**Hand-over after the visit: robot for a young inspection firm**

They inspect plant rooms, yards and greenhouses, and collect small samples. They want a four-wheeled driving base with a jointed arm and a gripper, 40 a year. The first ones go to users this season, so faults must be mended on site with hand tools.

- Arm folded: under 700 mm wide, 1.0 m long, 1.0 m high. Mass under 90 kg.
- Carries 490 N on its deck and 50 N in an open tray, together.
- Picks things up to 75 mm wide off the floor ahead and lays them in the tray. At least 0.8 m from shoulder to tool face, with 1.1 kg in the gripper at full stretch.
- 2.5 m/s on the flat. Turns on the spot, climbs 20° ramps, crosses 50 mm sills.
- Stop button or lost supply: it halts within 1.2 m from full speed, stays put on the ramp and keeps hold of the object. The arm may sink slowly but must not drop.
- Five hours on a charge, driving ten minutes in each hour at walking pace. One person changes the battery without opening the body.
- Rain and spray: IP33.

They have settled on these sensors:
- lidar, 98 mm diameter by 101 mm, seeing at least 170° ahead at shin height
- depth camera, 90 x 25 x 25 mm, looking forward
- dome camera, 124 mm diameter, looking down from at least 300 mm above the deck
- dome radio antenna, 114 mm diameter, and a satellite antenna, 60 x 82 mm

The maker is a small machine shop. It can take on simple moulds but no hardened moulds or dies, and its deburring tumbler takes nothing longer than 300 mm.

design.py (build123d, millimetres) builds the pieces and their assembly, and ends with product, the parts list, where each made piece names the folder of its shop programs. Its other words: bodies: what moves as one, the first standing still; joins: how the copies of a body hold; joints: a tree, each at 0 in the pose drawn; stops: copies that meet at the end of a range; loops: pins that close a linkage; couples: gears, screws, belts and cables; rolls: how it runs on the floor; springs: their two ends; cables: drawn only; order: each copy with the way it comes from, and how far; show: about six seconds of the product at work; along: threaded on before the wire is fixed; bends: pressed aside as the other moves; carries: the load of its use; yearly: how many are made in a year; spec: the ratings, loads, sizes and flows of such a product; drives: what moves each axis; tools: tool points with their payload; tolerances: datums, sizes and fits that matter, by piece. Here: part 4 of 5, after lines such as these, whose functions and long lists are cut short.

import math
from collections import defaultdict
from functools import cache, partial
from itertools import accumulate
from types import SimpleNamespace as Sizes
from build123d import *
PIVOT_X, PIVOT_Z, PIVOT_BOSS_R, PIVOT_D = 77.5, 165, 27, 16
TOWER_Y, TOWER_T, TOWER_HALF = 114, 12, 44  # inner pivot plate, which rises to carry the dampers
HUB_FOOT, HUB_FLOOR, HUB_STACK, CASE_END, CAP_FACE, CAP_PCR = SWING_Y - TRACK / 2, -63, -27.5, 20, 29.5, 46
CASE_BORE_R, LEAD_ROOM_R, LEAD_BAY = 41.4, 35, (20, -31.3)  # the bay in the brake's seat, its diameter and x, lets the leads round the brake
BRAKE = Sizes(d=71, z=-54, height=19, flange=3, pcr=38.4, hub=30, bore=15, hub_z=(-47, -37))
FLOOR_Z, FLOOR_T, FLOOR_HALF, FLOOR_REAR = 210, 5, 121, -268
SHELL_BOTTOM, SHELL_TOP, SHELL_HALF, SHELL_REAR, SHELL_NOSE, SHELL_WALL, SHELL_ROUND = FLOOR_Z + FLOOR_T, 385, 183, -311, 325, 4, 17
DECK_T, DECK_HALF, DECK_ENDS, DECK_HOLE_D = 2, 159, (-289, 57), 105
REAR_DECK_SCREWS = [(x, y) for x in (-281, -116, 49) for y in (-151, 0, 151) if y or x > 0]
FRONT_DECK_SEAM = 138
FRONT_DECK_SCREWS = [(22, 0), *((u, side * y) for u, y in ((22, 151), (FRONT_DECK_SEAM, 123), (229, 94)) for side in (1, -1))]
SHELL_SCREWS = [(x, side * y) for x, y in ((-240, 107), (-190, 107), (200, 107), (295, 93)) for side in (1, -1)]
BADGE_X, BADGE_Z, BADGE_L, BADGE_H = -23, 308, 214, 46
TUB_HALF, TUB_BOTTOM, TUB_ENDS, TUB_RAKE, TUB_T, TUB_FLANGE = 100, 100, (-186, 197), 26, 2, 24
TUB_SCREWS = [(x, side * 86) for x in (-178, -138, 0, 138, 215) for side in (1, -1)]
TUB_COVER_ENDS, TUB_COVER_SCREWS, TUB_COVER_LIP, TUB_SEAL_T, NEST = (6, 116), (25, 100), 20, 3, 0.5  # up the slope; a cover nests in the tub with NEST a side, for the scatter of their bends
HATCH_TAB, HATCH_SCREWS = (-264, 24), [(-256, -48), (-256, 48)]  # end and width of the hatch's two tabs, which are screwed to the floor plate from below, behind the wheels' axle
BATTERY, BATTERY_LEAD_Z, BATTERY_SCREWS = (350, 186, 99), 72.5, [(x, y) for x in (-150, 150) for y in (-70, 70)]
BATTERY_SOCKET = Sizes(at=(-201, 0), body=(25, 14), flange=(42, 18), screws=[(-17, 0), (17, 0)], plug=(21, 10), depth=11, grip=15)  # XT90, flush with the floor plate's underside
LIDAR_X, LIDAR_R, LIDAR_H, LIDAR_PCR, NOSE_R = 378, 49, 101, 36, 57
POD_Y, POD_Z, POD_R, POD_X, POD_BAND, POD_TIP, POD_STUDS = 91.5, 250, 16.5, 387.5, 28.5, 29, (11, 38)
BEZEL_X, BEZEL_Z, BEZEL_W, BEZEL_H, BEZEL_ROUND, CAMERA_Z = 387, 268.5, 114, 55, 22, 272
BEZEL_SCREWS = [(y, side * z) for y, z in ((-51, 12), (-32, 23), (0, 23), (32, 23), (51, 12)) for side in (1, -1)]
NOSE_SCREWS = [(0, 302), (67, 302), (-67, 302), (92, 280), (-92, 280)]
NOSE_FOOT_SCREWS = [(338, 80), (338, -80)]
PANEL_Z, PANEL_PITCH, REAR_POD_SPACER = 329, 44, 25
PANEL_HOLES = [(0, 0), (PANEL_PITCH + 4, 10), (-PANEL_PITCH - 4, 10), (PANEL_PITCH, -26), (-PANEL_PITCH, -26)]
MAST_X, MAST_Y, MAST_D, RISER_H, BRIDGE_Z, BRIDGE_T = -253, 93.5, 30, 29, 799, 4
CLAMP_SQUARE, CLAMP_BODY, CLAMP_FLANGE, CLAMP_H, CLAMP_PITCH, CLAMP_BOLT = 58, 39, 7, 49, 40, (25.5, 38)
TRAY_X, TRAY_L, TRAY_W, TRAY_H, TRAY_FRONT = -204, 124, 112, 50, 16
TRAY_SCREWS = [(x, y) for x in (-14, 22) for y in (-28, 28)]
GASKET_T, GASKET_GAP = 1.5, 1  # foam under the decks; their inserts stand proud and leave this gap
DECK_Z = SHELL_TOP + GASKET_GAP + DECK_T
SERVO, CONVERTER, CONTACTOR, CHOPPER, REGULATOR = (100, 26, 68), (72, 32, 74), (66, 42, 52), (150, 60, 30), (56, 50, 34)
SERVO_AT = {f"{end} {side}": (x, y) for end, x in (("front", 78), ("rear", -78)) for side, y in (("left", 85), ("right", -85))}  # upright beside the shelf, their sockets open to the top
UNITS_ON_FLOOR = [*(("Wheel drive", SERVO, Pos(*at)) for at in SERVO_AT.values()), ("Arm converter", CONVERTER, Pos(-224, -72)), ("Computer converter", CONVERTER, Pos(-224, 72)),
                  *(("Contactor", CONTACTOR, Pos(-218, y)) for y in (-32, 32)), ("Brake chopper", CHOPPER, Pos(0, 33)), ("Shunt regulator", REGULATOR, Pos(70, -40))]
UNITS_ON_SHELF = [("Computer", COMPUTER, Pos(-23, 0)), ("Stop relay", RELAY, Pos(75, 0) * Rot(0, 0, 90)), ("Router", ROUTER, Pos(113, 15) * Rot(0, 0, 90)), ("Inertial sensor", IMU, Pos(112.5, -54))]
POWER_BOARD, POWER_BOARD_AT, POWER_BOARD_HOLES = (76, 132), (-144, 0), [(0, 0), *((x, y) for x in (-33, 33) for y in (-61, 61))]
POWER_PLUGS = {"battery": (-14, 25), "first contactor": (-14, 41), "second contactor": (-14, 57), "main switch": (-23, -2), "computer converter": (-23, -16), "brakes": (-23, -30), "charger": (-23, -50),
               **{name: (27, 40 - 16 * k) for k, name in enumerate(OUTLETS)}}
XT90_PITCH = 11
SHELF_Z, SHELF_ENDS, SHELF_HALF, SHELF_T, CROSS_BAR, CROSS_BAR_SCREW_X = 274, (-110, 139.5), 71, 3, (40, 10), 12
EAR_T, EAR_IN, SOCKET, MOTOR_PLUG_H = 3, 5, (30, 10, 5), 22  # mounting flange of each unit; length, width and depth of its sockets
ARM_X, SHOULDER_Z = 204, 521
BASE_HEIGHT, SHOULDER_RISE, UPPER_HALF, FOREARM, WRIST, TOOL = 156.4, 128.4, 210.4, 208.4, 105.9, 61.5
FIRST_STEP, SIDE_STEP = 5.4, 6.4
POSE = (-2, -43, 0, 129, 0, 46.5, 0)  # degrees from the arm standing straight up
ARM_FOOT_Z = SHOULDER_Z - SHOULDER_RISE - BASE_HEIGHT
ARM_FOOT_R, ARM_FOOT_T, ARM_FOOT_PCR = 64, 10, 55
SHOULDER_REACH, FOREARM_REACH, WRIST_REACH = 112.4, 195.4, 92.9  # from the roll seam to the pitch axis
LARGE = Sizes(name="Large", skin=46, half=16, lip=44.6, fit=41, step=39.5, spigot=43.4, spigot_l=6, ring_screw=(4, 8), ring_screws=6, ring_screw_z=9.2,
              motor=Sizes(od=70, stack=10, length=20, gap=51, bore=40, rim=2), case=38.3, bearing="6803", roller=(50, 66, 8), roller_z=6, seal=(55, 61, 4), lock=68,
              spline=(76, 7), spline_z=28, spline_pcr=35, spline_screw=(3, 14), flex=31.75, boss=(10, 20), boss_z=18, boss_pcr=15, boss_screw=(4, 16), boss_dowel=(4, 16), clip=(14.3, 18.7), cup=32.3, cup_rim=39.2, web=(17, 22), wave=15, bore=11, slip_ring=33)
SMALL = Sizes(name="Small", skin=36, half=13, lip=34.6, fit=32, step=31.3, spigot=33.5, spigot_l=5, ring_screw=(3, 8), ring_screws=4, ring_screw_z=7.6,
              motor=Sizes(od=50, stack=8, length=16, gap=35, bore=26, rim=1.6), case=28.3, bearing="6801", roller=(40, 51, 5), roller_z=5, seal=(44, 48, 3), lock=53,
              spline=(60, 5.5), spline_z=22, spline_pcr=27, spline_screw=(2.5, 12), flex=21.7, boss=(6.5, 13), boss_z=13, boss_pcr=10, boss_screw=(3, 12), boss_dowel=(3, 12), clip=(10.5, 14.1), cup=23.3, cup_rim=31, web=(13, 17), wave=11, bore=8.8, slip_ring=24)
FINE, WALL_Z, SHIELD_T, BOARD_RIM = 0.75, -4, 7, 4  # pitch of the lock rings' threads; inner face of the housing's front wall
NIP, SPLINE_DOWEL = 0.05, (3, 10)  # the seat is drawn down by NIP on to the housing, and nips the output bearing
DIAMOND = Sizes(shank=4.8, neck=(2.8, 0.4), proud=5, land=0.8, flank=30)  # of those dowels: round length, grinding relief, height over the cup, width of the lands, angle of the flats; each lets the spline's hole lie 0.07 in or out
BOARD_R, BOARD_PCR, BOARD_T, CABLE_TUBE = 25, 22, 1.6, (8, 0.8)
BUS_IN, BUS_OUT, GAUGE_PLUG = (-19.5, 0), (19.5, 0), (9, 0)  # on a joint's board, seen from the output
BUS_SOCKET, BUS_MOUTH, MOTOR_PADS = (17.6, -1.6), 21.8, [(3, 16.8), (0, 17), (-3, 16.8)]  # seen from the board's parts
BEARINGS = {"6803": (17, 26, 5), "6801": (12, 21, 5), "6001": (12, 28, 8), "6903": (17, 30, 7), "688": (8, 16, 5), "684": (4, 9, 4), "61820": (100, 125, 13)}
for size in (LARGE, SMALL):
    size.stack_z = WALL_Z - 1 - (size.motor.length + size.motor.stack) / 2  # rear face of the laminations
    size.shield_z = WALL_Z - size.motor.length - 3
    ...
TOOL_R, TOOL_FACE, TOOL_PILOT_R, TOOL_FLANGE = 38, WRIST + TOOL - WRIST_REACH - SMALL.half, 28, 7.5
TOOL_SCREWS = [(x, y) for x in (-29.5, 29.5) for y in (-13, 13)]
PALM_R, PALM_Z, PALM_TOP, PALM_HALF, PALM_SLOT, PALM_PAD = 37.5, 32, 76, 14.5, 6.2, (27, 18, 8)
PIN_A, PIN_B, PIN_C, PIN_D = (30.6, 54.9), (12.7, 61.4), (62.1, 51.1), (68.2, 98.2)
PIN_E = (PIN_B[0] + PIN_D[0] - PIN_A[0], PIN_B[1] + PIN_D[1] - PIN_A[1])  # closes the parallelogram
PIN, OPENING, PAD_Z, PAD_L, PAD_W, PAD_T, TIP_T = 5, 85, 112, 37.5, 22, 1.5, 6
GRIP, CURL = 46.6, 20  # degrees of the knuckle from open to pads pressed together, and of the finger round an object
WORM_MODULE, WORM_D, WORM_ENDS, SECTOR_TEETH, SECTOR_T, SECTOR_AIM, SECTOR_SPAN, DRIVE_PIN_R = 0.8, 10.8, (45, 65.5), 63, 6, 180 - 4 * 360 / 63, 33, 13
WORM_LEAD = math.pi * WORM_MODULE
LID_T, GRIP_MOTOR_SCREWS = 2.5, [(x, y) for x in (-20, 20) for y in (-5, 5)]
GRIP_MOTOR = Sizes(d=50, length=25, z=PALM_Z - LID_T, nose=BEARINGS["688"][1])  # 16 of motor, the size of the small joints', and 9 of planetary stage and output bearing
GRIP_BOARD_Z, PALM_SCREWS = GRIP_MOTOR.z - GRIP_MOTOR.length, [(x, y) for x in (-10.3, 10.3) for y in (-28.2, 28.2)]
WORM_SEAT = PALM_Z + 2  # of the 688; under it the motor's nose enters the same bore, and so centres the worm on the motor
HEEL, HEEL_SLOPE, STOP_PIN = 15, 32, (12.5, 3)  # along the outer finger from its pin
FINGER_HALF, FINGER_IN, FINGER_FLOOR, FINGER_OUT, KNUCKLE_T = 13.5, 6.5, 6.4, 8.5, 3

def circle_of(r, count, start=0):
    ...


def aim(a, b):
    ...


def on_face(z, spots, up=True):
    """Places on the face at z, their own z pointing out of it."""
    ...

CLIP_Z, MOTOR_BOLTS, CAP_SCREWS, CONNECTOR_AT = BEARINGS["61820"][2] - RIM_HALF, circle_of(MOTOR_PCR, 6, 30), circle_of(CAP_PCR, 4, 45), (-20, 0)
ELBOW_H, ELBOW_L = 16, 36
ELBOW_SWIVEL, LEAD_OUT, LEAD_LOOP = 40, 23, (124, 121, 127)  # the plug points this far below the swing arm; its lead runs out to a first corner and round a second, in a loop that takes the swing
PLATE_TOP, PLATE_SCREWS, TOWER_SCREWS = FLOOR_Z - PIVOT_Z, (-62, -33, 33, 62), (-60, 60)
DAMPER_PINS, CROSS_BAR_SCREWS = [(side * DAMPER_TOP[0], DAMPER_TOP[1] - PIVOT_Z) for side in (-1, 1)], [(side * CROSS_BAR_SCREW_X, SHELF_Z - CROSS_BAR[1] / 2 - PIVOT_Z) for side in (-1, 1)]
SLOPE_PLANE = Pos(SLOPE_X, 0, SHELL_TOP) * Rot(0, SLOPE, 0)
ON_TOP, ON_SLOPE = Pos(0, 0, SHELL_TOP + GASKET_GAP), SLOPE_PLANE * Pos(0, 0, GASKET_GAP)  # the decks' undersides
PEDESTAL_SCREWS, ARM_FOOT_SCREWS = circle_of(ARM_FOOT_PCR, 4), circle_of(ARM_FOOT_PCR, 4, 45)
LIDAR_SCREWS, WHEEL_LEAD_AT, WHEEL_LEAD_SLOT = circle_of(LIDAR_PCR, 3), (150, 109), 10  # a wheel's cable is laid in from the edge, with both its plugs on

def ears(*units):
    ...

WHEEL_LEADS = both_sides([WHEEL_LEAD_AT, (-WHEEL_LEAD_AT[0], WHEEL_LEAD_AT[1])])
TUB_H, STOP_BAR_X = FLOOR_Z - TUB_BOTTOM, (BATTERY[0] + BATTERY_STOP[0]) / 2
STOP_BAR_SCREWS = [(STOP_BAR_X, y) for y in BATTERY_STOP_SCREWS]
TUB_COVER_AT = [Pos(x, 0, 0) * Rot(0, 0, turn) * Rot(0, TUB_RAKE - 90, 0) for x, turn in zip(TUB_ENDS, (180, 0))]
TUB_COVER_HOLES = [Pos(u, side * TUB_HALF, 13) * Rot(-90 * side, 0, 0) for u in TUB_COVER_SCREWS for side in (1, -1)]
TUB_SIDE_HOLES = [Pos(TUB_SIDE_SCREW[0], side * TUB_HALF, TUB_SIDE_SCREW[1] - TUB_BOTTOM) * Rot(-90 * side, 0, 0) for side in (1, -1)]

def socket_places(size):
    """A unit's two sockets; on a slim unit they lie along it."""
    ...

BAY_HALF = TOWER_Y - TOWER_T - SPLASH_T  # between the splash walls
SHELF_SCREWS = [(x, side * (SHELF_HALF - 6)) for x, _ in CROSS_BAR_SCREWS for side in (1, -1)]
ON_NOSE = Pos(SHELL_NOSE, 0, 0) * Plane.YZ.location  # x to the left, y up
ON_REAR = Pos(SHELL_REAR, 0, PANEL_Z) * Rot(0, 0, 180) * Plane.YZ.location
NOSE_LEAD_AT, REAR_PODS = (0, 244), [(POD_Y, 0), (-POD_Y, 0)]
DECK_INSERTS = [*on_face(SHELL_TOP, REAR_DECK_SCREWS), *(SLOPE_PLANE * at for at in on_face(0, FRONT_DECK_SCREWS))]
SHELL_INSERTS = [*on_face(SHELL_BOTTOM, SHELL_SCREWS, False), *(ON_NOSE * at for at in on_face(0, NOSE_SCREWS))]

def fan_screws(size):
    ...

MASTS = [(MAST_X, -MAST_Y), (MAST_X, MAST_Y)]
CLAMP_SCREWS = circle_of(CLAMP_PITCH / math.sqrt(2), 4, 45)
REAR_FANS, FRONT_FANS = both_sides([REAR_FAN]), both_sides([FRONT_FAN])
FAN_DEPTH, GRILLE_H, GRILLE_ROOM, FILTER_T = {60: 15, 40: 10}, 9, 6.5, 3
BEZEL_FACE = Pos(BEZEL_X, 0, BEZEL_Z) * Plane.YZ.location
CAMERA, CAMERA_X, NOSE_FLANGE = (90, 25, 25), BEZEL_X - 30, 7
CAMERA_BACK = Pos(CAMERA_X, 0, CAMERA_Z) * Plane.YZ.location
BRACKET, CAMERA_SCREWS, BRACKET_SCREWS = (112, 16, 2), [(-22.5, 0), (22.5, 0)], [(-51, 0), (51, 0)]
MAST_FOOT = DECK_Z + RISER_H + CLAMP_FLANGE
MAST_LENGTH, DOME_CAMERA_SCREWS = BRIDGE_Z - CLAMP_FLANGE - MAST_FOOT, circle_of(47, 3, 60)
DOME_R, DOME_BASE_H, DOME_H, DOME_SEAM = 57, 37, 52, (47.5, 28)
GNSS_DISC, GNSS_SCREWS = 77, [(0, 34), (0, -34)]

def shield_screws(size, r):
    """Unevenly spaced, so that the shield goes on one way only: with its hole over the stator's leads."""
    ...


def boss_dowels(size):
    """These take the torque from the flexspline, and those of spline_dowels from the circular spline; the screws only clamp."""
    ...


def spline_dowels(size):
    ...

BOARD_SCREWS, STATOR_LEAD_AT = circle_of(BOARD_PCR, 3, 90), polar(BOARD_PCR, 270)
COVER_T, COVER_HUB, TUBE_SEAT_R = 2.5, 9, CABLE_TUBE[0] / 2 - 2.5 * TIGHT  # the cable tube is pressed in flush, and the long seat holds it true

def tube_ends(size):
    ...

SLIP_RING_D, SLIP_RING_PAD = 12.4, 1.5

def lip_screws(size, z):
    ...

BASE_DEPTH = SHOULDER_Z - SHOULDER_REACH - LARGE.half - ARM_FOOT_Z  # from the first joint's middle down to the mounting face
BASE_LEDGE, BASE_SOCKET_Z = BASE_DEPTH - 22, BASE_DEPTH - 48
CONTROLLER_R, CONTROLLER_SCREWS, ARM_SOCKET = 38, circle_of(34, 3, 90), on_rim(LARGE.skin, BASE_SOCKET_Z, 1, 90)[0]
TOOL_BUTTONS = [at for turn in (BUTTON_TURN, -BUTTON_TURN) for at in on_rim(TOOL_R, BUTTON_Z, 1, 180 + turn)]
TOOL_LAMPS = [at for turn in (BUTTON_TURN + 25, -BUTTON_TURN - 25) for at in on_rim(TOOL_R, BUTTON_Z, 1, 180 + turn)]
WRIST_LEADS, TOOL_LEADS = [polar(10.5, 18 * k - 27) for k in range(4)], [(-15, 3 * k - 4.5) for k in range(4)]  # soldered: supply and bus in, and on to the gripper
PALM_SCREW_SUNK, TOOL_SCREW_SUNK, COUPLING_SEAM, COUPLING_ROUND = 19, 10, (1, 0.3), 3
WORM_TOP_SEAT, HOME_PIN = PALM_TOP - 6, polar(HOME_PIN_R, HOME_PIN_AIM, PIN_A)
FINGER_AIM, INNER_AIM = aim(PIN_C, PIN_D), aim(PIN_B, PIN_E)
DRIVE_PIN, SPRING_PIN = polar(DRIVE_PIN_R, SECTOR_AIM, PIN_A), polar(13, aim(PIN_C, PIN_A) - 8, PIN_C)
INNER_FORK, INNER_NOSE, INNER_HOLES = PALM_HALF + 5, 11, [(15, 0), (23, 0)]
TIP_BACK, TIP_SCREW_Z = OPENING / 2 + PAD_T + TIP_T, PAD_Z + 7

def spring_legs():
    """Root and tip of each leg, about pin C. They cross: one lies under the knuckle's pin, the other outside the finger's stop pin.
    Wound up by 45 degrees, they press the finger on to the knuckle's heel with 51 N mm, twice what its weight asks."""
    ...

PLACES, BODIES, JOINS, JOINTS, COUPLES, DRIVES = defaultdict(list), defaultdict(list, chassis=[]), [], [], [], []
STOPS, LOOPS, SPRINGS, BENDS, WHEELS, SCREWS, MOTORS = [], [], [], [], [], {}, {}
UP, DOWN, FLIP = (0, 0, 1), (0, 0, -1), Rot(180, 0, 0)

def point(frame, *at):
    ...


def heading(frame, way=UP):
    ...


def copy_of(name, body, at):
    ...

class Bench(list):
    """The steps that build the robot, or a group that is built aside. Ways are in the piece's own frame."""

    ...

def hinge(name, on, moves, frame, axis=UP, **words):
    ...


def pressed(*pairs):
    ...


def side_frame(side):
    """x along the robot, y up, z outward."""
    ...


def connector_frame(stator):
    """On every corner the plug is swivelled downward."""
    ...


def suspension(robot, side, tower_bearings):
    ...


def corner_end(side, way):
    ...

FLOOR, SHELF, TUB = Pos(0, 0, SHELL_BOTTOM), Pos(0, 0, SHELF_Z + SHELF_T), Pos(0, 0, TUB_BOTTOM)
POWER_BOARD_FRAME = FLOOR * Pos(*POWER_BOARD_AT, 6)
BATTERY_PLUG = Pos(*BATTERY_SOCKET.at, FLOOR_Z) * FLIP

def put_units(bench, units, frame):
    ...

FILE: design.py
def chassis(robot):
    floor = robot.put("Floor plate", "chassis", Pos(0, 0, FLOOR_Z))
    robot.clinch(floor, FLOOR_T, Pos(), on_face(FLOOR_Z, HATCH_SCREWS, False))
    robot.put("Pedestal", "chassis", FLOOR * Pos(ARM_X, 0))
    robot.screw("Cap", 6, 16, "chassis", Pos(ARM_X, 0), on_face(FLOOR_Z, PEDESTAL_SCREWS, False))
    box = Bench()
    tub = box.put("Tub", "chassis", TUB)
    box.clinch(tub, TUB_T, TUB, on_face(TUB_H, TUB_SCREWS) + TUB_SIDE_HOLES)
    box.put_all("Battery guide", "chassis", [TUB * Rot(0, 0, turn) * Pos(0, TUB_HALF - TUB_T, 4 * TUB_T) for turn in (0, 180)], (0, -1, 0), 30, join=(tub, "glue"))
    box.put("Battery stop", "chassis", TUB * Pos(STOP_BAR_X, 0, TUB_T), (1, 0, 0))
    box.screw("Button", 5, 10, "chassis", TUB, on_face(0, STOP_BAR_SCREWS, False))
    cover, front = Bench(), TUB * TUB_COVER_AT[1]
    sheet = cover.put("Tub cover", "chassis", front)
    cover.clinch(sheet, 2 * TUB_T + NEST, front, TUB_COVER_HOLES)
    cover.put_all("Cover shim", "chassis", [front * at * Pos(0, 0, -TUB_T) for at in TUB_COVER_HOLES], travel=8, join=(sheet, "glue"))
    cover.put("Tub seal", "chassis", front * Pos(0, 0, TUB_T), (1, 0, 0), 125, join=(sheet, "glue"))
    box.put_group("front cover", cover, front, DOWN, 40)
    box.screw("Button", 4, 8, "chassis", front, TUB_COVER_HOLES)
    box.screw("Button", 4, 5, "chassis", TUB, TUB_SIDE_HOLES)
    robot.put_group("battery box", box, TUB, DOWN, 40)
    robot.screw("Cap", 4, 10, "chassis", FLOOR, on_face(0, TUB_SCREWS))
    robot.put("Battery socket", "chassis", FLOOR * Pos(*BATTERY_SOCKET.at))
    robot.screw("Cap", 3, 8, "chassis", FLOOR * Pos(*BATTERY_SOCKET.at), on_face(EAR_T, BATTERY_SOCKET.screws))
    put_units(robot, UNITS_ON_FLOOR, FLOOR)
    robot.put_all("Board spacer", "chassis", [POWER_BOARD_FRAME * Pos(*spot, -6) for spot in POWER_BOARD_HOLES])
    robot.put("Power board", "chassis", POWER_BOARD_FRAME)
    robot.screw("Cap", 3, 12, "chassis", POWER_BOARD_FRAME, on_face(BOARD_T, POWER_BOARD_HOLES))
    bearings = {}
    for side in ("right", "left"):
        face, bench = side_frame(side) * Pos(0, PIVOT_Z, TOWER_Y), Bench()
        tower = bench.put("Tower", "chassis", face)
        bearings[side] = [bench.bearing("Bearing 6001", face * Pos(way * PIVOT_X, 0, -8), f"{corner_end(side, way)} {side} swing", "chassis", travel=20) for way in (-1, 1)]
        pressed(*((outer, tower) for _, outer in bearings[side]))
        robot.put_group(f"{side} tower", bench, FLOOR, DOWN, 160)
        robot.screw("Cap", 5, 14, "chassis", face, [Pos(x, PLATE_TOP + FLOOR_T, -TOWER_T / 2) * Rot(-90, 0, 0) for x in TOWER_SCREWS])
        robot.put("Splash wall", "chassis", side_frame(side) * Pos(0, SHELL_BOTTOM, BAY_HALF) * Rot(0, 0, 90), (1, 0, 0), 140)
    robot.put("Cross bar", "chassis", Pos(0, 0, SHELF_Z), travel=90)
    for side in bearings:
        robot.screw("Cap", 4, 25, "chassis", side_frame(side) * Pos(0, PIVOT_Z, TOWER_Y), on_face(0, CROSS_BAR_SCREWS))
    for side in bearings:
        suspension(robot, side, bearings[side])
    robot.put_all("Wheel grommet", "chassis", on_face(FLOOR_Z, WHEEL_LEADS), travel=12, join=(floor, "snap"))
    for k, (x, y) in enumerate(SERVO_AT.values(), 1):
        robot.put("Motor plug", "chassis", FLOOR * Pos(x, y) * socket_places(SERVO)[x > 0], travel=90, join=(f"Wheel drive-{k}", "press"))
    shelf = Bench()
    shelf.clinch(shelf.put("Shelf", "chassis", Pos(0, 0, SHELF_Z)), SHELF_T, SHELF, on_face(0, ears(*UNITS_ON_SHELF)))
    robot.put_group("shelf", shelf, SHELF, travel=90)
    robot.screw("Cap", 4, 10, "chassis", SHELF, on_face(0, SHELF_SCREWS))
    put_units(robot, UNITS_ON_SHELF, SHELF)


def battery(robot):
    """It goes in last, the way it is changed: slid in with its own lead, plugged, and shut in."""
    robot.put("Battery", "chassis", TUB * Pos(0, 0, TUB_T), (-1, 0, 0), 550)
    robot.screw("Button", 5, 10, "chassis", TUB, on_face(0, BATTERY_SCREWS, False))
    robot.put("Battery plug", "chassis", BATTERY_PLUG, path=[[0, 0, -BATTERY_SOCKET.depth - 2], [-150, 0, 0]], join=("Battery socket-1", "press"))
    hatch, rear = Bench(), TUB * TUB_COVER_AT[0]
    sheet = hatch.put("Battery hatch", "chassis", rear)
    hatch.put("Tub seal", "chassis", rear * Pos(0, 0, TUB_T), travel=30, join=(sheet, "glue"))
    robot.put_group("battery hatch", hatch, TUB, (-1, 0, 0), 200)
    robot.screw("Button", 4, 10, "chassis", Pos(), on_face(FLOOR_Z - TUB_T, HATCH_SCREWS, False))


NOSE, THROUGH_THE_TOP = Pos(SHELL_NOSE, 0, SHELL_BOTTOM), [[90, 0, 0], [0, 0, 120]]
PODS = [Pos(POD_X, side * POD_Y, POD_Z) * Rot(0, 90, 0) for side in (-1, 1)]


def body_shell(robot):
    bench = Bench()
    shell = bench.put("Shell", "chassis", Pos())
    for name, places in (("Insert M4x4", SHELL_INSERTS), ("Insert M4x5", [at * Pos(0, 0, GASKET_GAP) for at in DECK_INSERTS])):
        bench.put_all(name, "chassis", places, travel=10, join=(shell, "press"))  # knurled, and melted in
    bench.put("Rear gasket", "chassis", Pos(0, 0, SHELL_TOP), travel=10, join=(shell, "glue"))
    bench.put("Front gasket", "chassis", SLOPE_PLANE, travel=10, join=(shell, "glue"))
    for side, x in (("right", BADGE_X), ("left", -BADGE_X)):
        bench.put("Badge", "chassis", side_frame(side) * Pos(x, BADGE_Z, SHELL_HALF), travel=10, join=(shell, "glue"))  # elastic adhesive
    bench.put("Rear panel", "chassis", ON_REAR, travel=10)
    for name, spot in zip(("Emergency stop", "Main switch", "Computer button", "Charging socket", "Data socket"), PANEL_HOLES):
        bench.put(name, "chassis", ON_REAR * Pos(*spot, DECK_T), travel=30)
        bench.put("Panel nut" if "socket" in name else "Contact block", "chassis", ON_REAR * Pos(*spot, -SHELL_WALL) * FLIP, path=THROUGH_THE_TOP)
    for spot in REAR_PODS:
        bench.put("Pod spacer", "chassis", ON_REAR * Pos(*spot, DECK_T), travel=10)
        at = ON_REAR * Pos(*spot, DECK_T + REAR_POD_SPACER)
        bench.put_unit([("Rear pod", "chassis", at), ("Rear radome", "chassis", at * Pos(0, 0, POD_BAND))], travel=45)
        bench.put("Bulkhead nut", "chassis", ON_REAR * Pos(*spot, -SHELL_WALL) * FLIP, path=THROUGH_THE_TOP)
    robot.put_group("shell", bench, FLOOR, travel=150)
    robot.screw("Button", 4, 10, "chassis", Pos(), on_face(FLOOR_Z, SHELL_SCREWS, False))
    lidar = Pos(LIDAR_X, 0, FLOOR_Z)
    robot.put_unit([("Lidar", "chassis", lidar), ("Lidar window", "chassis", lidar)], DOWN, 20)
    robot.screw("Countersunk", 4, 12, "chassis", lidar, on_face(FLOOR_T, LIDAR_SCREWS))
    nose = Bench()
    nose.put("Nose housing", "chassis", NOSE)
    camera = Bench()
    camera.put("Depth camera", "chassis", CAMERA_BACK)
    camera.put("Camera bracket", "chassis", CAMERA_BACK, DOWN, 10)
    camera.screw("Cap", 3, 5, "chassis", CAMERA_BACK, on_face(-BRACKET[2], CAMERA_SCREWS, False))
    nose.put_group("camera", camera, CAMERA_BACK, DOWN, 70)
    nose.screw("Tapping", 2.9, 9.5, "chassis", CAMERA_BACK, on_face(-BRACKET[2], BRACKET_SCREWS, False))
    nose.put("Window", "chassis", BEZEL_FACE)
    nose.put("Bezel", "chassis", BEZEL_FACE * Pos(0, 0, 2))
    nose.screw("Tapping", 2.2, 9.5, "chassis", BEZEL_FACE, on_face(4, BEZEL_SCREWS))
    for at in PODS:
        nose.put_unit([("Front pod", "chassis", at), ("Front radome", "chassis", at * Pos(0, 0, POD_BAND))], travel=30)
        nose.put("Bulkhead nut", "chassis", at * Pos(0, 0, -5) * FLIP, travel=70)
    robot.put_group("nose", nose, NOSE, (1, 0, 0), 130)
    robot.screw("Button", 4, 12, "chassis", ON_NOSE, on_face(NOSE_FLANGE, NOSE_SCREWS))
    robot.screw("Tapping", 2.9, 13, "chassis", Pos(), on_face(FLOOR_Z, NOSE_FOOT_SCREWS, False))


def fans(bench, size, deck, spots):
    for spot in spots:
        at = deck * Pos(*spot)
        grille = bench.put(f"Grille {size}", "chassis", at * Pos(0, 0, DECK_T), travel=15)
        bench.put(f"Filter {size}", "chassis", at * Pos(0, 0, DECK_T), DOWN, 20, join=(grille, "glue"))
        bench.put(f"Fan {size}", "chassis", at, DOWN, 20)
        bench.screw("Tapping", 2.9, {60: 25, 40: 19}[size], "chassis", at, on_face(-FAN_DEPTH[size], fan_screws(size), False))


def tube_clamp(bench, at, way=UP, travel=60, head=1):
    """head: the side, in the clamp's y, on which its screw's head lies."""
    clamp = bench.put("Tube clamp", "chassis", at, way, travel)
    return clamp, at * Pos(CLAMP_BOLT[0], 0, CLAMP_BOLT[1]) * Rot(-90 * head, 0, 0)


def tighten(bench, clamp, tube):
    bench.put("Lock nut M6", "chassis", clamp[1] * Pos(0, 0, -10) * FLIP, travel=12)
    bench.screw("Button", 6, 30, "chassis", clamp[1], [Pos(0, 0, 10)])
    JOINS.append([clamp[0], tube, "clamp"])


BRIDGE = Pos(MAST_X, 0, BRIDGE_Z)
GNSS = BRIDGE * Pos(0, MAST_Y, BRIDGE_T + CLAMP_FLANGE)


def rear_deck(robot):
    deck, bench, tubes = ON_TOP, Bench(), []
    plate = bench.put("Rear deck", "chassis", deck)
    bench.put_all("Mast grommet", "chassis", on_face(DECK_Z, MASTS), travel=12, join=(plate, "snap"))
    bench.clinch(plate, DECK_T, Pos(TRAY_X, 0), on_face(DECK_Z, TRAY_SCREWS))
    fans(bench, 60, deck, REAR_FANS)
    bench.put("Mast bar", "chassis", deck * Pos(MAST_X, 0), DOWN, 20)
    for mast in MASTS:
        foot = Pos(*mast, DECK_Z + RISER_H)
        bench.put("Mast riser", "chassis", Pos(*mast, DECK_Z))
        clamp = tube_clamp(bench, foot * Rot(0, 0, 180))
        bench.screw("Button", 5, 45, "chassis", foot, on_face(CLAMP_FLANGE, CLAMP_SCREWS))
        tubes.append(bench.put("Mast tube", "chassis", Pos(*mast, MAST_FOOT)))
        tighten(bench, clamp, tubes[-1])
    bench.put("Tray", "chassis", Pos(TRAY_X, 0, DECK_Z))
    bench.screw("Button", 4, 8, "chassis", Pos(TRAY_X, 0, DECK_Z), on_face(4, TRAY_SCREWS))
    head, right, left = Bench(), BRIDGE * Pos(0, -MAST_Y), BRIDGE * Pos(0, MAST_Y)
    bridge = head.put("Mast bridge", "chassis", BRIDGE)
    head.put("Bridge grommet", "chassis", BRIDGE, travel=12, join=(bridge, "snap"))
    head.put_unit([("Dome camera", "chassis", BRIDGE), ("Camera bubble", "chassis", BRIDGE * Pos(0, 0, -35))], DOWN, 70)
    head.screw("Button", 4, 10, "chassis", BRIDGE, on_face(BRIDGE_T, DOME_CAMERA_SCREWS))
    clamps = [tube_clamp(head, right * Rot(0, 0, 90) * FLIP, head=-1), tube_clamp(head, left * Rot(0, 0, -90) * FLIP)]
    head.put("Dome base", "chassis", right * Pos(0, 0, BRIDGE_T))
    head.put("Dome antenna", "chassis", right * Pos(0, 0, BRIDGE_T + DOME_BASE_H))
    head.screw("Button", 5, 55, "chassis", right, on_face(-CLAMP_FLANGE, CLAMP_SCREWS, False))
    top = tube_clamp(head, left * Pos(0, 0, BRIDGE_T) * Rot(0, 0, -90))
    head.screw("Button", 5, 25, "chassis", left, on_face(BRIDGE_T + CLAMP_FLANGE, CLAMP_SCREWS))
    head.put_all("Lock nut M5", "chassis", [left * at for at in on_face(-CLAMP_FLANGE, CLAMP_SCREWS, False)], travel=12)
    tighten(head, top, head.put("Antenna mount", "chassis", GNSS))
    head.put("Satellite antenna", "chassis", GNSS * Pos(0, 0, GNSS_DISC), travel=20)
    head.screw("Tapping", 2.9, 13, "chassis", GNSS, on_face(GNSS_DISC + 6, GNSS_SCREWS))
    bench.put_group("mast head", head, BRIDGE, travel=80)
    for clamp, tube in zip(clamps, tubes):
        tighten(bench, clamp, tube)
    robot.put_group("rear deck", bench, deck, travel=40)
    robot.screw("Button", 4, 8, "chassis", deck, on_face(DECK_T, REAR_DECK_SCREWS))


def front_decks(robot):
    bench = Bench()
    bench.put("Upper front deck", "chassis", ON_SLOPE)
    fans(bench, 40, ON_SLOPE, FRONT_FANS)
    robot.put_group("front deck", bench, FLOOR, travel=120)
    robot.put("Lower front deck", "chassis", ON_SLOPE, heading(ON_SLOPE.inverse()), 120)
    robot.screw("Button", 4, 8, "chassis", ON_SLOPE, on_face(DECK_T, FRONT_DECK_SCREWS))
    for deck, turn in (("Upper front deck-1", 180), ("Lower front deck-1", 0)):  # pushed against the arm along the deck
        robot.put("Collar half", "chassis", ON_SLOPE * Pos(FRONT_DECK_SEAM, 0, DECK_T) * Rot(0, 0, turn), (1, 0, 0), 40, join=(deck, "glue"))

def joint_module(name, size, at, fixed, output, endless):
    """One actuator on its frame: the stator moves with the body fixed, the torque cup with the body output."""
    rotor, n, bench = f"{name} rotor", size.name, Bench()
    bearing, width = f"Bearing {size.bearing}", BEARINGS[size.bearing][2]
    housing = bench.put(f"{n} housing", fixed, at)
    front = bench.bearing(bearing, at * Pos(0, 0, WALL_Z), rotor, fixed, DOWN, 45)
    stator = bench.put(f"{n} stator", fixed, at * Pos(0, 0, size.stack_z), DOWN, 40, join=(housing, "glue"))
    spindle = Bench()
    shaft = spindle.put(f"{n} rotor shaft", rotor, at)
    magnets = spindle.put(f"{n} magnet ring", rotor, at * Pos(0, 0, size.stack_z), DOWN, 40, join=(shaft, "glue"))
    bench.put_group(rotor, spindle, at, DOWN, 80)
    lid = Bench()
    shield = lid.put(f"{n} end shield", fixed, at)
    back = lid.bearing(bearing, at * Pos(0, 0, size.shield_z - width), rotor, fixed, travel=15)
    bench.put_group(f"{name} shield", lid, at, DOWN, 20)
    bench.screw("Countersunk", 2.5, 6, fixed, at, shield_screws(size, size.case - 0.15))
    bench.put(f"{n} motor encoder", rotor, at * Pos(0, 0, size.shield_z - width), DOWN, 15, join=(shaft, "glue"))
    outside = Bench()
    cup = outside.put(f"{n} torque cup", output, at)
    dowels = [at * Pos(*spot, size.spline_z + DIAMOND.proud - SPLINE_DOWEL[1]) * Rot(0, 0, aim((0, 0), spot)) for spot in spline_dowels(size)]
    pins = outside.put_all("Diamond dowel 3x10", output, dowels, travel=15, join=(cup, "press"))  # a keyed punch sets their lands along the circle, and their height
    JOINS.extend([pin, cup, "glue"] for pin in pins)  # pressed in with retaining compound: their holes go through, and a pin must neither sink nor turn
    outside.put(f"{n} gauge band", output, at, in_place="wound", join=(cup, "glue"))
    roller = outside.bearing(f"{n} roller bearing", at * Pos(0, 0, size.roller_z), fixed, output, DOWN, 20)
    lock = outside.put(f"{n} lock ring", output, at, DOWN, 15)
    outside.put(f"{n} lip seal", output, at * Pos(0, 0, 1.2), DOWN, 15, join=(lock, "press"))
    bench.put_group(f"{name} cup", outside, at, travel=45)
    d, length = size.boss_dowel
    bench.put_all(f"Dowel {d}x{length}", fixed, [at * Pos(*spot, size.boss_z + 4 - length) for spot in boss_dowels(size)], join=(housing, "press"))
    bench.put(f"{n} bearing shim", fixed, at * Pos(0, 0, size.roller_top), travel=30)
    bench.put(f"{n} spline seat", fixed, at, travel=30)
    bench.put(f"{n} flexspline", fixed, at, travel=30)
    bench.screw("Cap", *size.boss_screw, fixed, at, on_face(size.boss_z + 4, circle_of(size.boss_pcr, 6)))
    spline = bench.put(f"{n} circular spline", output, at, travel=15)
    wave = bench.put(f"{n} wave generator", rotor, at, travel=15, join=(shaft, "press"))
    bench.put(f"{n} circlip", rotor, at * Pos(0, 0, size.hub_z[1] + 0.02), travel=10, join=(shaft, "snap"))
    cap = Bench()
    cover = cap.put(f"{n} output cover", output, at)
    tube = cap.put(f"{n} cable tube", output, at, DOWN, 15, join=(cover, "press"))
    JOINS.append([tube, cover, "glue"])  # pressed in with retaining compound
    bench.put_group(f"{name} cover", cap, at, travel=85)
    bench.screw("Countersunk", *size.spline_screw, output, at, on_face(size.cover_z + COVER_T, circle_of(size.spline_pcr, 6)))
    bench.put("Output encoder", output, at * Pos(0, 0, tube_ends(size)[0]), DOWN, 12, join=(tube, "glue"))
    seat = at * Pos(0, 0, size.board_z) * FLIP
    board = bench.put("Driver board", fixed, seat, travel=12)
    bench.screw("Cap", 2.5, 6, fixed, at, on_face(size.board_z - BOARD_T, BOARD_SCREWS, False))
    if endless:
        pad = bench.put("Slip ring pad", fixed, seat * Pos(0, 0, BOARD_T), travel=10, join=(board, "glue"))
        capsule, on_pad = "Slip ring" if size is LARGE else "Short slip ring", seat * Pos(0, 0, BOARD_T + SLIP_RING_PAD)
        brushes, rings = bench.put_unit([(f"{capsule} body", fixed, on_pad), (f"{capsule} rotor", output, on_pad)], travel=20)
        JOINS.extend([[brushes, pad, "glue"], [rings, tube, "press"]])  # the pad is self-adhesive, and peels off
    pressed((front[0], shaft), (front[1], housing), (back[0], shaft), (back[1], shield), (roller[0], housing), (roller[1], cup))
    return bench, (stator, magnets), (wave, spline)


ACROSS = Rot(90, 0, 0)  # a pitch joint's frame: its motor lies to the left
RISING, FALLING = Rot(0, -90, 0), Rot(0, 0, 180) * Rot(0, 90, 0)  # a link from its roll seam on, or back from it
BASE = Pos(ARM_X, 0, ARM_FOOT_Z + BASE_DEPTH)
SHOULDER = BASE * Rot(0, 0, POSE[0])
UPPER = SHOULDER * Pos(0, -FIRST_STEP, LARGE.half + SHOULDER_REACH) * Rot(0, POSE[1], 0)
ELBOW_LINK = UPPER * Pos(0, -SIDE_STEP, UPPER_HALF) * Rot(0, 0, POSE[2])
FORE = ELBOW_LINK * Pos(0, -SIDE_STEP, UPPER_HALF) * Rot(0, POSE[3], 0)
FIRST_WRIST = FORE * Pos(0, -SIDE_STEP, FOREARM_REACH + SMALL.half) * Rot(0, 0, POSE[4])
SECOND_WRIST = FIRST_WRIST * Pos(0, 0, FOREARM + WRIST - FOREARM_REACH - SMALL.half) * Rot(0, POSE[5], 0)
HAND = SECOND_WRIST * Pos(0, 0, WRIST_REACH + SMALL.half) * Rot(0, 0, POSE[6])
GRIPPER = HAND * Pos(0, 0, TOOL_FACE)
# Joint, size, its frame with z toward the tool's side, range from straight up, body that it moves, that body's link and where it lies
ARM = [("base", LARGE, BASE, None, "shoulder link", "Shoulder link", SHOULDER * Pos(0, 0, LARGE.half) * RISING),
       ("shoulder", LARGE, UPPER * Rot(0, -POSE[1], 0) * ACROSS * Rot(0, 0, 90), 129, "upper arm", "Upper arm link", UPPER * Pos(0, -SIDE_STEP, UPPER_HALF - LARGE.half) * FALLING),
       ("upper arm roll", LARGE, ELBOW_LINK, None, "elbow link", "Upper arm link", ELBOW_LINK * Pos(0, 0, LARGE.half) * RISING),
       ("elbow", LARGE, FORE * Rot(0, -POSE[3], 0) * ACROSS * Rot(0, 0, 90), 148, "forearm", "Forearm link", FORE * Pos(0, -SIDE_STEP, FOREARM_REACH) * FALLING),
       ("forearm roll", SMALL, FIRST_WRIST, None, "first wrist", "Wrist link", FIRST_WRIST * Pos(0, 0, SMALL.half) * RISING),
       ("wrist pitch", SMALL, SECOND_WRIST * Rot(0, -POSE[5], 0) * ACROSS * Rot(0, 0, 90), 120, "second wrist", "Wrist link", SECOND_WRIST * Pos(0, 0, WRIST_REACH) * FALLING),
       ("tool roll", SMALL, HAND, None, "hand", None, None)]
# At full stretch with its load the shoulder holds 46 N m; speeding up at 1 rad/s2 adds 4 N m, which comes out of the peak.
# The controller keeps the arm off the body, the masts and the floor, within these ranges.
RATINGS = {"Large": {"rated": 47, "peak": 74, "speed": 80}, "Small": {"rated": 13, "peak": 34, "speed": 70}}


def arm(robot):
    before = "chassis"
    for k, (name, size, at, reach, body, link_name, link_at) in enumerate(ARM):
        last = link_name is None  # the last motor lies in the tool interface
        module, motor, gearing = joint_module(name, size, at * FLIP if last else at, *((body, before) if last else (before, body)), not reach)
        axis = DOWN if reach else UP
        hinge(name, before, body, at, axis, **({"range": [-reach - POSE[k], reach - POSE[k]]} if reach else {}))
        hinge(f"{name} rotor", body if last else before, f"{name} rotor", at, axis)
        COUPLES.append({"follows": f"{name} rotor", "drive": name, "ratio": -101 if last else 101, "between": list(gearing), "unit": True})
        DRIVES.append({"joint": name, "by": list(motor), **RATINGS[size.name], "brake": False})
        MOTORS[name] = (at * FLIP, body, before) if last else (at, before, body)
        bench = robot if k else Bench()
        if not k:
            bench.put("Arm base", "chassis", at * FLIP)
            bench.put("Arm controller", "chassis", at * FLIP * Pos(0, 0, BASE_LEDGE + 7), travel=35)
            bench.screw("Cap", 3, 8, "chassis", at * FLIP, on_face(BASE_LEDGE + 7 + BOARD_T, CONTROLLER_SCREWS))
            bench.put("Arm socket", "chassis", at * FLIP * ARM_SOCKET, travel=20)
        bench.put_group(f"{name} module", module, at, travel=75)
        bench.screw("Countersunk", *size.ring_screw, before, at, lip_screws(size, -size.ring_screw_z))
        if not k:
            robot.put_group("arm base", bench, at, travel=160)
            robot.screw("Cap", 6, 20, "chassis", Pos(ARM_X, 0, ARM_FOOT_Z), on_face(ARM_FOOT_T, ARM_FOOT_SCREWS))
            front_decks(robot)
            ring_before = "Arm base-1"
        bench = Bench()
        if last:
            ring_next = bench.put("Tool interface", body, at)
            bench.put("Wrist board", body, at * Pos(0, 0, TOOL_FACE - TOOL_FLANGE) * FLIP, travel=60)
            bench.screw("Cap", 2.5, 6, body, at, on_face(TOOL_FACE - TOOL_FLANGE - BOARD_T, BOARD_SCREWS, False))
            bench.put_all("Wrist button", body, [at * spot for spot in TOOL_BUTTONS], travel=15)
            bench.put_all("Light pipe", body, [at * spot for spot in TOOL_LAMPS], travel=20, join=(ring_next, "glue"))
            ring_before = ring_next  # its motor's side
        else:
            shell = bench.put(link_name, body, link_at)
            bench.put(f"{size.name} end ring", body, at, DOWN, 15, join=(shell, "glue"))
            ring_next = bench.put(f"{ARM[k + 1][1].name} end ring", body, ARM[k + 1][2] * FLIP, DOWN, 15, join=(shell, "glue"))
        robot.put_group(body, bench, at, travel=60)
        robot.screw("Countersunk", *size.ring_screw, body, at, lip_screws(size, size.ring_screw_z))
        robot.put(f"{size.name} band", body if last else before, (at * FLIP if last else at) * Rot(0, 0, 180), in_place="opened", join=(ring_before, "press"))  # stretched over the arm by hand
        before, ring_before = body, ring_next


def finger(bench, side, palm):
    frame = GRIPPER * Rot(0, 0, 0 if side == "left" else 180) * Plane.YZ.location
    knuckle, outer, tip, inner = (f"{side} {part}" for part in ("knuckle", "finger", "fingertip", "inner knuckle"))
    chain = Bench()
    sector = chain.put("Worm sector", knuckle, frame * Pos(*PIN_A) * Rot(0, 0, SECTOR_AIM) * (FLIP if side == "left" else Pos()))
    spring = copy_of("Finger spring", knuckle, frame * Pos(*PIN_C))
    plates = [chain.put("Knuckle", knuckle, frame * Pos(0, 0, z), way, 10) for z, way in ((SECTOR_T / 2, UP), (-SECTOR_T / 2 - KNUCKLE_T, DOWN))]
    pins = [chain.put(name, knuckle, frame * Pos(*spot, -6), travel=20) for name, spot in (("Dowel 4x12", DRIVE_PIN), ("Dowel 3x12", SPRING_PIN))]
    pressed((pins[0], sector), *((pin, plate) for pin in pins for plate in plates))
    chain.append({"put": [spring], "from": heading(frame, (1, -1, 0)), "travel": 40})
    channel_at = frame * Pos(*PIN_C) * Rot(0, 0, FINGER_AIM)
    back = chain.put("Outer finger", outer, channel_at, (0, -1, 0), 25)
    chain.put("Dowel 5x26", outer, frame * Pos(*PIN_C, -13), travel=35, join=(back, "press"))
    stop = chain.put("Dowel 3x26", outer, channel_at * Pos(*STOP_PIN, -13), travel=35, join=(back, "press"))
    end = Bench()
    end.put("Distal link", tip, frame)
    pad_at = frame * Pos(OPENING / 2 + PAD_T, PAD_Z) * Rot(0, 0, 90) * Rot(90, 0, 0)
    blade = end.put("Fingertip", tip, pad_at, DOWN, 20)
    end.screw("Cap", 4, 10, tip, frame, [Pos(TIP_BACK + 5, TIP_SCREW_Z, 0) * Rot(0, 90, 0)])
    end.put("Pad", tip, pad_at, DOWN, 10, join=(blade, "glue"))  # silicone adhesive, on primer
    chain.put_group(tip, end, frame, (0, 1, 0), 30)
    chain.put("Dowel 5x26", outer, frame * Pos(*PIN_D, -13), travel=35, join=(back, "press"))
    link_at = frame * Pos(*PIN_B) * Rot(0, 0, INNER_AIM)
    fork = chain.put("Inner knuckle", inner, link_at, path=[[round(reach * v, 2) for v in heading(link_at, way)] for reach, way in ((12, (-1, 0, 0)), (45, (0, 1, 0)))])
    chain.put("Dowel 5x22", inner, frame * Pos(*PIN_E, -11), travel=35, join=(fork, "press"))
    bench.put_group(f"{side} finger chain", chain, frame, (1, 0, 0), 45)
    bench.put("Dowel 5x28", "hand", frame * Pos(*PIN_A, -14), travel=35, join=(palm, "press"))
    bench.put_all("Dowel 5x12", "hand", [frame * Pos(*PIN_B) * turn * Pos(0, 0, INNER_FORK - 12) for turn in (Pos(), FLIP)], travel=20, join=(palm, "press"))
    bench.put("Dowel 3x26", "hand", frame * Pos(*HOME_PIN, -13), travel=35, join=(palm, "press"))
    hinge(knuckle, "hand", knuckle, frame * Pos(*PIN_A))
    hinge(f"{side} curl", knuckle, outer, frame * Pos(*PIN_C), DOWN, range=[0, CURL], after={"grip": CURL * SECTOR_TEETH})
    hinge(tip, outer, tip, frame * Pos(*PIN_D))
    hinge(inner, "hand", inner, frame * Pos(*PIN_B))
    LOOPS.append({"between": [tip, inner], "at": point(frame, *PIN_E, 0), "axis": heading(frame)})
    STOPS.extend({"joint": f"{side} curl", "at": end, "between": [met, plates[0]]} for end, met in ((0, back), (CURL, stop)))
    SPRINGS.append({"copy": spring, **{end: [body, point(frame * Pos(*PIN_C), *leg[1], z)] for end, body, leg, z in zip(("from", "to"), (knuckle, outer), spring_legs(), (-1.9, 1.9))}})
    return sector


def gripper(robot):
    head = Bench()
    palm = head.put("Palm", "hand", GRIPPER)
    top = head.bearing("Bearing 684", GRIPPER * Pos(0, 0, WORM_TOP_SEAT), "worm", "hand", DOWN, 55)
    thrust = head.put_unit([(name, body, GRIPPER * Pos(0, 0, WORM_ENDS[1])) for name, body in (("Thrust washer", "worm"), ("Thrust race", "hand"))], DOWN, 55)
    sectors = [finger(head, side, palm) for side in ("left", "right")]
    worm = head.put("Worm", "worm", GRIPPER, DOWN, 55, lead=WORM_LEAD, at=point(GRIPPER, 0, 0, 0))
    low = head.bearing("Bearing 688", GRIPPER * Pos(0, 0, WORM_SEAT), "worm", "hand", DOWN, 15)
    head.put("Palm pad", "hand", GRIPPER * Pos(0, 0, PALM_TOP), travel=90, join=(palm, "glue"))
    bench = Bench()
    bench.put("Coupling", "hand", GRIPPER)
    seat = GRIPPER * Pos(0, 0, GRIP_MOTOR.z)
    motor = bench.put_unit([("Grip motor", "hand", seat), ("Grip motor shaft", "worm", seat)], DOWN, 50)
    bench.screw("Countersunk", 3, 8, "hand", GRIPPER, on_face(PALM_Z, GRIP_MOTOR_SCREWS))
    bench.put_group("fingers", head, GRIPPER, travel=30)
    bench.screw("Cap", 3, 20, "hand", GRIPPER, on_face(PALM_SCREW_SUNK, PALM_SCREWS, False))
    bench.put("Driver board", "hand", GRIPPER * Pos(0, 0, GRIP_BOARD_Z) * FLIP, travel=15)
    bench.screw("Cap", 2.5, 6, "hand", GRIPPER, on_face(GRIP_BOARD_Z - BOARD_T, BOARD_SCREWS, False))
    robot.put_group("gripper", bench, GRIPPER, travel=30)
    robot.screw("Cap", 4, 30, "hand", GRIPPER, on_face(PALM_Z - TOOL_SCREW_SUNK, TOOL_SCREWS))
    pressed((top[0], worm), (top[1], palm), (low[0], worm), (low[1], palm))
    hinge("grip", "hand", "worm", GRIPPER * Pos(0, 0, PIN_A[1]), range=[0, GRIP * SECTOR_TEETH], after={"left curl": 0, "right curl": 0})  # their springs keep the fingers straight
    COUPLES.extend({"follows": f"{side} knuckle", "drive": "grip", "ratio": 1 / SECTOR_TEETH, "between": [sector, worm]} for side, sector in zip(("left", "right"), sectors))
    DRIVES.append({"joint": "grip", "by": motor, "rated": 0.4, "peak": 1.1, "speed": 5400, "brake": False})  # at the worm: 150 mm/s, and, greased, at the peak 235 N on each pad, which the worm then holds


ORDER = Bench()
for stage in (chassis, body_shell, rear_deck, arm, gripper, battery):
    stage(ORDER)


# ---------------------------------------------------------------- Cables, all but the satellite antenna's loop
CABLES, BEND, STRAIGHT = [], 3.1, 22  # bend radius in diameters; straight length behind a plug
RED, YELLOW = "red rubber", "yellow rubber"


def lead(d, *runs, finish="black rubber"):
    """A cable through the corners of its runs (body, frame, corners), bent round each."""
    corners = [(body, (frame * Pos(*at)).position) for body, frame, spots in runs for at in spots]
    ways = [(b - a).normalized() for (_, a), (_, b) in zip(corners, corners[1:])]
    through = [(*corners[0], ways[0])]
    for (body, at), before, after in zip(corners[1:], ways, ways[1:]):
        reach = BEND * d * math.tan(math.radians(before.get_angle(after)) / 2)
        through += [(body, at - before * reach, before), (body, at + after * reach, after)] if reach > 0.01 else [(body, at, after)]
    through.append((*corners[-1], ways[-1]))
    CABLES.append({"d": d, "finish": finish, "through": [[body, [round(v, 2) for v in at], [round(v, 3) for v in way]] for body, at, way in through]})


def in_body(d, start, *rest, **words):
    """As lead; a number in place of a corner is a height, straight above or below the end next to it."""
    first, last = ((*end[:2], at) if isinstance(at, (int, float)) else at for end, at in ((start, rest[0]), (rest[-1], rest[-2])))
    lead(d, ("chassis", Pos(), [start, first, *rest[1:-2], *([last] if len(rest) > 2 or first != last else []), rest[-1]]), **words)


def sockets(frame, name, size, at):
    """socket(end, place along it) of a boxed unit; the sign of end picks one of the two."""
    return lambda end, along=0: point(frame * at * socket_places(size)[end > 0], along, 0, -SOCKET[2])


def body_cables():
    *drives, arm_supply, computer_supply, first_contactor, second_contactor = (sockets(FLOOR, *unit) for unit in UNITS_ON_FLOOR[:-2])
    computer, relay, router, imu = (sockets(SHELF, *unit) for unit in UNITS_ON_SHELF)
    drive, (chopper, regulator) = dict(zip(SERVO_AT, drives)), (FLOOR * at for *_, at in UNITS_ON_FLOOR[-2:])
    board = lambda name, x=0: point(POWER_BOARD_FRAME * Pos(x, 0), *POWER_PLUGS[name], BOARD_T)
    panel = lambda k, depth: [point(ON_REAR, *(PANEL_HOLES + REAR_PODS)[k], -depth - out) for out in (0, STRAIGHT)]
    tail = lambda end: [point(regulator, end * (REGULATOR[0] / 2 - 2 * EAR_IN + out), 0, REGULATOR[2] - 8) for out in (0, STRAIGHT)]
    arm_plug = lambda up: [point(BASE * FLIP * ARM_SOCKET, up, 0, 22 + out) for out in (STRAIGHT, 0)]
    inner = {corner: partial(socket, -SERVO_AT[corner][0]) for corner, socket in drive.items()}  # a drive's other socket is the motor's
    block, stud, pod_stud, pin = SHELL_WALL + 44, 20 - DECK_T, POD_STUDS[1] - DECK_T - REAR_POD_SPACER, XT90_PITCH / 2
    pack = lambda x: point(BATTERY_PLUG, x, 0, -2 * BATTERY_SOCKET.depth)
    for x, y, finish in ((pin, -57, RED), (-pin, -66, "black rubber")):  # the battery's own lead, which comes out with it
        z = TUB_BOTTOM + TUB_T + BATTERY_LEAD_Z
        in_body(6.5, point(BATTERY_PLUG, x, 0, BATTERY_SOCKET.grip), z, (BATTERY_SOCKET.at[0] + x, y, z), (-BATTERY[0] / 2, y, z), finish=finish)
    for corner, at in ((corner, MOTORS[corner]) for corner in drive):
        ahead, side = (1 if "front" in corner else -1), (1 if "left" in corner else -1)
        hole, (*plug, floor) = (ahead * WHEEL_LEAD_AT[0], side * WHEEL_LEAD_AT[1]), drive[corner](ahead)
        back, rise = floor + SOCKET[2] + MOTOR_PLUG_H, (plug[0] + ahead * 58, plug[1])
        swing, (x, _), loop = f"{corner} swing", CONNECTOR_AT, (ahead * LEAD_LOOP[0], side * LEAD_LOOP[1], LEAD_LOOP[2])
        lead(9, (swing, connector_frame(at), [(-ELBOW_L - out, 0, ELBOW_H) for out in (0, LEAD_OUT)]), (swing, Pos(), [loop]),
             ("chassis", Pos(), [(*hole, 195), (*hole, 232), (*rise, 290), (*rise, back + 30), (*plug, back + 30), (*plug, back)]))
        under, beside = (HUB_FLOOR + BRAKE.z) / 2, -(BRAKE.d / 2 + CASE_BORE_R) / 2
        for y in (-2.4, 0, 2.4):  # the three phases; the Hall and brake wires lie beside them
            lead(2.4, (swing, at, [(x - 1, y, HUB_FOOT - 2), (x - 1, y, under), (beside, y, under), (beside, y, HUB_STACK - 5.5)]), finish=YELLOW)
        lead(1.6, (swing, at, [(x + 1.4, 3, HUB_FOOT - 2), (x + 1.4, 3, under), (x - 7, 4.5, under), (beside, 4.5, under), (beside, 4.5, HUB_STACK - 5.5)]))
        lead(1.6, (swing, at, [(x + 1.4, -3, HUB_FOOT - 2), (x + 1.4, -3, BRAKE.z)]), finish=RED)
    # 48 V
    in_body(6.5, pack(pin), 279, board("battery", pin), finish=RED)
    in_body(6.5, pack(-pin), 256, (-196, 8, 270), 270, board("battery", -pin))
    for end in (1, -1):
        in_body(6.5, board("first contactor", end * pin), 291, first_contactor(end, 6), finish=RED)
        in_body(6.5, board("second contactor", end * pin), 291, second_contactor(end, -6), finish=RED)
    in_body(5, board("chopper"), 261, point(chopper, -50, 0, CHOPPER[2]), finish=RED)
    for corner in drive:
        in_body(5, board(corner), 333, inner[corner](-11), finish=RED)
    in_body(4, board("arm converter"), 307, arm_supply(1, 6), finish=RED)
    in_body(4, board("computer converter"), 307, computer_supply(1, -9), finish=RED)
    in_body(4, board("main switch"), 267, *panel(1, block)[::-1])
    in_body(5, board("charger"), 259, *panel(3, stud)[::-1])
    # 24 V and 12 V
    in_body(5, arm_supply(-1), 309, (-84, -60, 263), *tail(-1)[::-1], finish=RED)
    in_body(5, *tail(1), (164, -78, 264), *arm_plug(-3), finish=RED)
    for along, d, z, load in ((-9, 4, 347, computer(-1, 12)), (6, 3, 346, router(1, 12)), (0, 3, 358, relay(1, 3))):
        in_body(d, computer_supply(-1, along), z, load, finish=RED)
    for deck, spot, size, z, along in ((ON_TOP, REAR_FANS[0], 60, 302, 9), (ON_SLOPE, FRONT_FANS[0], 40, 337, 5), (ON_SLOPE, FRONT_FANS[1], 40, 322, 1), (ON_TOP, REAR_FANS[1], 60, 305, -3)):
        in_body(2, point(deck, *spot, -FAN_DEPTH[size]), point(deck, *spot, -FAN_DEPTH[size] - 9), z, computer_supply(1, along))
    # Stop circuit
    in_body(4, *panel(0, block), 361, relay(-1, 12), finish=YELLOW)
    in_body(3, board("brakes"), 358, relay(-1, 2), finish=RED)
    in_body(3, relay(-1, 7), 362, first_contactor(1, -10), finish=YELLOW)
    in_body(3, relay(1, -3), 358, (-92, 17, 350), 298, second_contactor(1, 10), finish=YELLOW)
    in_body(2, relay(-1, -3), 356, arm_supply(1, -6), finish=YELLOW)
    for corner, along in zip(drive, (13, -13, 8, -8)):
        in_body(3.5, relay(along, along), 360, inner[corner](11), finish=YELLOW)
    in_body(3, relay(1, -12), 358, computer(1, 4))
    # CAN, Ethernet, USB and antennas
    in_body(3, computer(-1, -12), 344, inner["rear right"](-3))
    in_body(3, inner["rear right"](4), 362, inner["front right"](-3))
    in_body(3, inner["front right"](4), 350, inner["front left"](4))
    in_body(3, inner["front left"](-3), 362, inner["rear left"](4))
    in_body(4, router(-1, -12), 325, (185, -78, 296), *arm_plug(3))
    in_body(3, *panel(2, block), 344, computer(-1, 4))
    in_body(4, *panel(4, stud), (-41, 50, 360), 351, router(1, 7))
    in_body(4, computer(1, -4), 347, (72, -2, 355), 336, router(-1, 12))
    in_body(3, imu(-1), 346, computer(1, -12))
    in_body(4, (LIDAR_X, 0, FLOOR_Z), 222.5, (347, 0, 222.5), (331, 0, 238), (305, 0, 238), (212, 51, 290), 325, router(1, -13))
    in_body(3, (CAMERA_X, 0, CAMERA_Z), (344, 0, CAMERA_Z), (337, 0, 244), (305, 0, 244), (159, 110, 340), 344, computer(1, 12))
    for side, past_the_arm, z in ((1, (210, 50, 315), 324), (-1, (201, -55, 310), 326)):
        in_body(2, (POD_X - POD_STUDS[0], side * POD_Y, POD_Z), (329, side * POD_Y, POD_Z), (329, side * 4, POD_Z), (305, side * 4, POD_Z), past_the_arm, z, router(side, -7.5))
    in_body(2, *panel(6, pod_stud), (-59, 70, 353), 354, router(1, 2))
    in_body(2, *panel(5, pod_stud), (64, -38, 365), 323, router(-1, -3))
    top = BRIDGE_Z + BRIDGE_T
    in_body(3, (MAST_X, -MAST_Y - 4, top + DOME_BASE_H), 366, (86, -22, 358), 322, router(-1, 6))
    in_body(3, (MAST_X, 0, BRIDGE_Z - 2), top + 6.3, (MAST_X, -MAST_Y, top + 6.3), (MAST_X, -MAST_Y, 360), (64, 11, 368), 323, router(-1, 1))
    lead(2.4, ("chassis", GNSS * Pos(0, 0, GNSS_DISC), [(-30, 0, 12.6), (-58, 0, 12.6), (-58, 0, -2.5), (0, 0, -2.5)]), ("chassis", Pos(), [(MAST_X, MAST_Y, 364), (*router(1, -3)[:2], 363), router(1, -3)]))


NECKS = {"Shoulder link": [(33, 0), (62, 38)], "Upper arm link": [(50, 0), (122, 38)], "Forearm link": [(66, 12), (128, 39)], "Wrist link": [(28, 0), (51, 36)]}  # the harness's way along each link

def arm_cables():
    rear = lambda size, spot, out=0: (*spot, size.board_z - BOARD_T - out)
    base = BASE * FLIP
    lead(3.2, ("chassis", base, [(0, LARGE.skin - 9, BASE_SOCKET_Z), (0, 10, BASE_SOCKET_Z), (0, 10, BASE_LEDGE - 3)]))
    lead(3.2, ("chassis", base, [(BUS_IN[0], -BUS_IN[1], BASE_LEDGE - 3)]), ("chassis", BASE, [rear(LARGE, BUS_IN)]))
    for k, (name, size, _, reach, body, link_name, link_at) in enumerate(ARM):
        at, fixed, output = MOTORS[name]
        winding = size.stack_z - (size.motor.length - size.motor.stack) / 2
        for x, y in circle_of(0.75, 3, 90):  # the stator's three phases
            inward = [(x, -size.motor.gap / 2 - 1.3, winding + 1.2 + y / 2), (x, y - BOARD_PCR, winding + 1.2 + y / 2)] if size is LARGE else [(x, y - BOARD_PCR, winding)]
            lead(1.1, (fixed, at, [*inward, rear(size, (x, y - BOARD_PCR))]), finish=YELLOW)
        web, rim, hub = sum(size.web) / 2, size.cup_rim + 0.15, size.cover_z + COVER_HUB + 0.8
        tail = [(output, at, [(size.cup + 1.3, 0, web), (rim, 0, web), (rim, 0, size.cover_z + 3.2), (9, 0, hub), (2.6, 0, hub), (2.6, 0, size.board_z + 8 - BOARD_T)])]
        lead(0.2, *tail, *([(fixed, at, [rear(size, (2.6, 0), 3), rear(size, GAUGE_PLUG, 3), rear(size, GAUGE_PLUG)])] if reach else []), finish="#c8862a plastic")
        if not reach:  # the slip ring's own leads, to the board's sockets
            bus = BUS_OUT if link_name else BUS_IN
            lead(0.6, (fixed, at, [rear(size, (SLIP_RING_D / 2, 0), 8), rear(size, GAUGE_PLUG, 8), rear(size, GAUGE_PLUG)]), finish="#c8862a plastic")
            lead(2.4, (fixed, at, [rear(size, (math.copysign(SLIP_RING_D / 2, bus[0]), 0), 11), rear(size, bus, 11), rear(size, bus)]))
        if link_name is None:
            break
        (far, far_fixed, _), far_size = MOTORS[ARM[k + 1][0]], ARM[k + 1][1]
        d = 3.2 if size is LARGE else 2.4
        loop, neck = BEND * d + 0.1, [(x, y, 0) for x, y in NECKS[link_name]]
        if not reach:
            lead(d, (body, at, [(0, 0, size.board_z + 8 - BOARD_T)]), (body, link_at, neck), (body, far, [rear(far_size, (BUS_IN[0] - 16, BUS_IN[1]), loop), rear(far_size, BUS_IN, loop), rear(far_size, BUS_IN)]))
            continue
        onward = [(0, 0, far_size.board_z + 8 - BOARD_T)]
        if far_fixed == body:  # past the next joint's slip ring
            neck[0], onward = (74, 14, 8), [rear(far_size, BUS_IN, 14), rear(far_size, BUS_IN)]
        lead(d, (fixed, at, [rear(size, BUS_OUT), rear(size, BUS_OUT, loop), rear(size, (0, 0), loop)]), (body, at, [(0, 0, size.cover_z + COVER_HUB + loop)]), (body, link_at, neck[::-1]), (body, far, onward))
    wrist = TOOL_FACE - TOOL_FLANGE
    for x, y in WRIST_LEADS:  # from the last joint's onward socket
        lead(1.1, ("hand", HAND, [(BUS_OUT[0], y, BOARD_T - SMALL.board_z), (BUS_OUT[0], y, wrist - 12), (x, y, wrist - 6), (x, y, wrist - BOARD_T)]))
    for at in TOOL_BUTTONS:
        lead(1, ("hand", HAND * at, [(2, 0, -10), (2, 0, -14)]), ("hand", HAND, [(*point(at, 0, 0, -18)[:2], wrist - BOARD_T)]))
    low, plug, turn = -2.3, GRIP_BOARD_Z - BOARD_T - 1, BUS_MOUTH + 4.5
    for (x, y), pin in zip(TOOL_LEADS, (-3, -1, 3, 5)):  # round the slip ring to the far socket, so that it is plugged with the gripper held off the flange
        contact = -BUS_SOCKET[1] - pin
        lead(1.1, ("hand", GRIPPER, [(x, -y, -TOOL_FLANGE), (x, -y, low), (-3, contact - 14, low), (18, contact - 5.5, low), (turn, contact - 5.5, low), (turn, contact, plug), (BUS_MOUTH, contact, plug)]))
    for x, y in MOTOR_PADS:
        lead(1.1, ("hand", GRIPPER, [(x, -y, GRIP_BOARD_Z + 1.6), (x, -y, GRIP_BOARD_Z)]), finish=YELLOW)


body_cables()
arm_cables()

ALUMINIUM, STAINLESS, GEAR_STEEL = "aluminium 6061-T6", "stainless steel 304", "case-hardening steel 16MnCr5"
BLACK_SCREWS = ("Button screw M4x5", "Button screw M4x12")  # on the tub's sides and round the nose


def made(folder, material, finish, **words):
    return {"folder": folder, "material": material, "finish": finish, **words}


def bought(name, finish=None, material=None, **words):
    return {"bought": name, **({"finish": finish, "material": material} if finish else {}), **words}
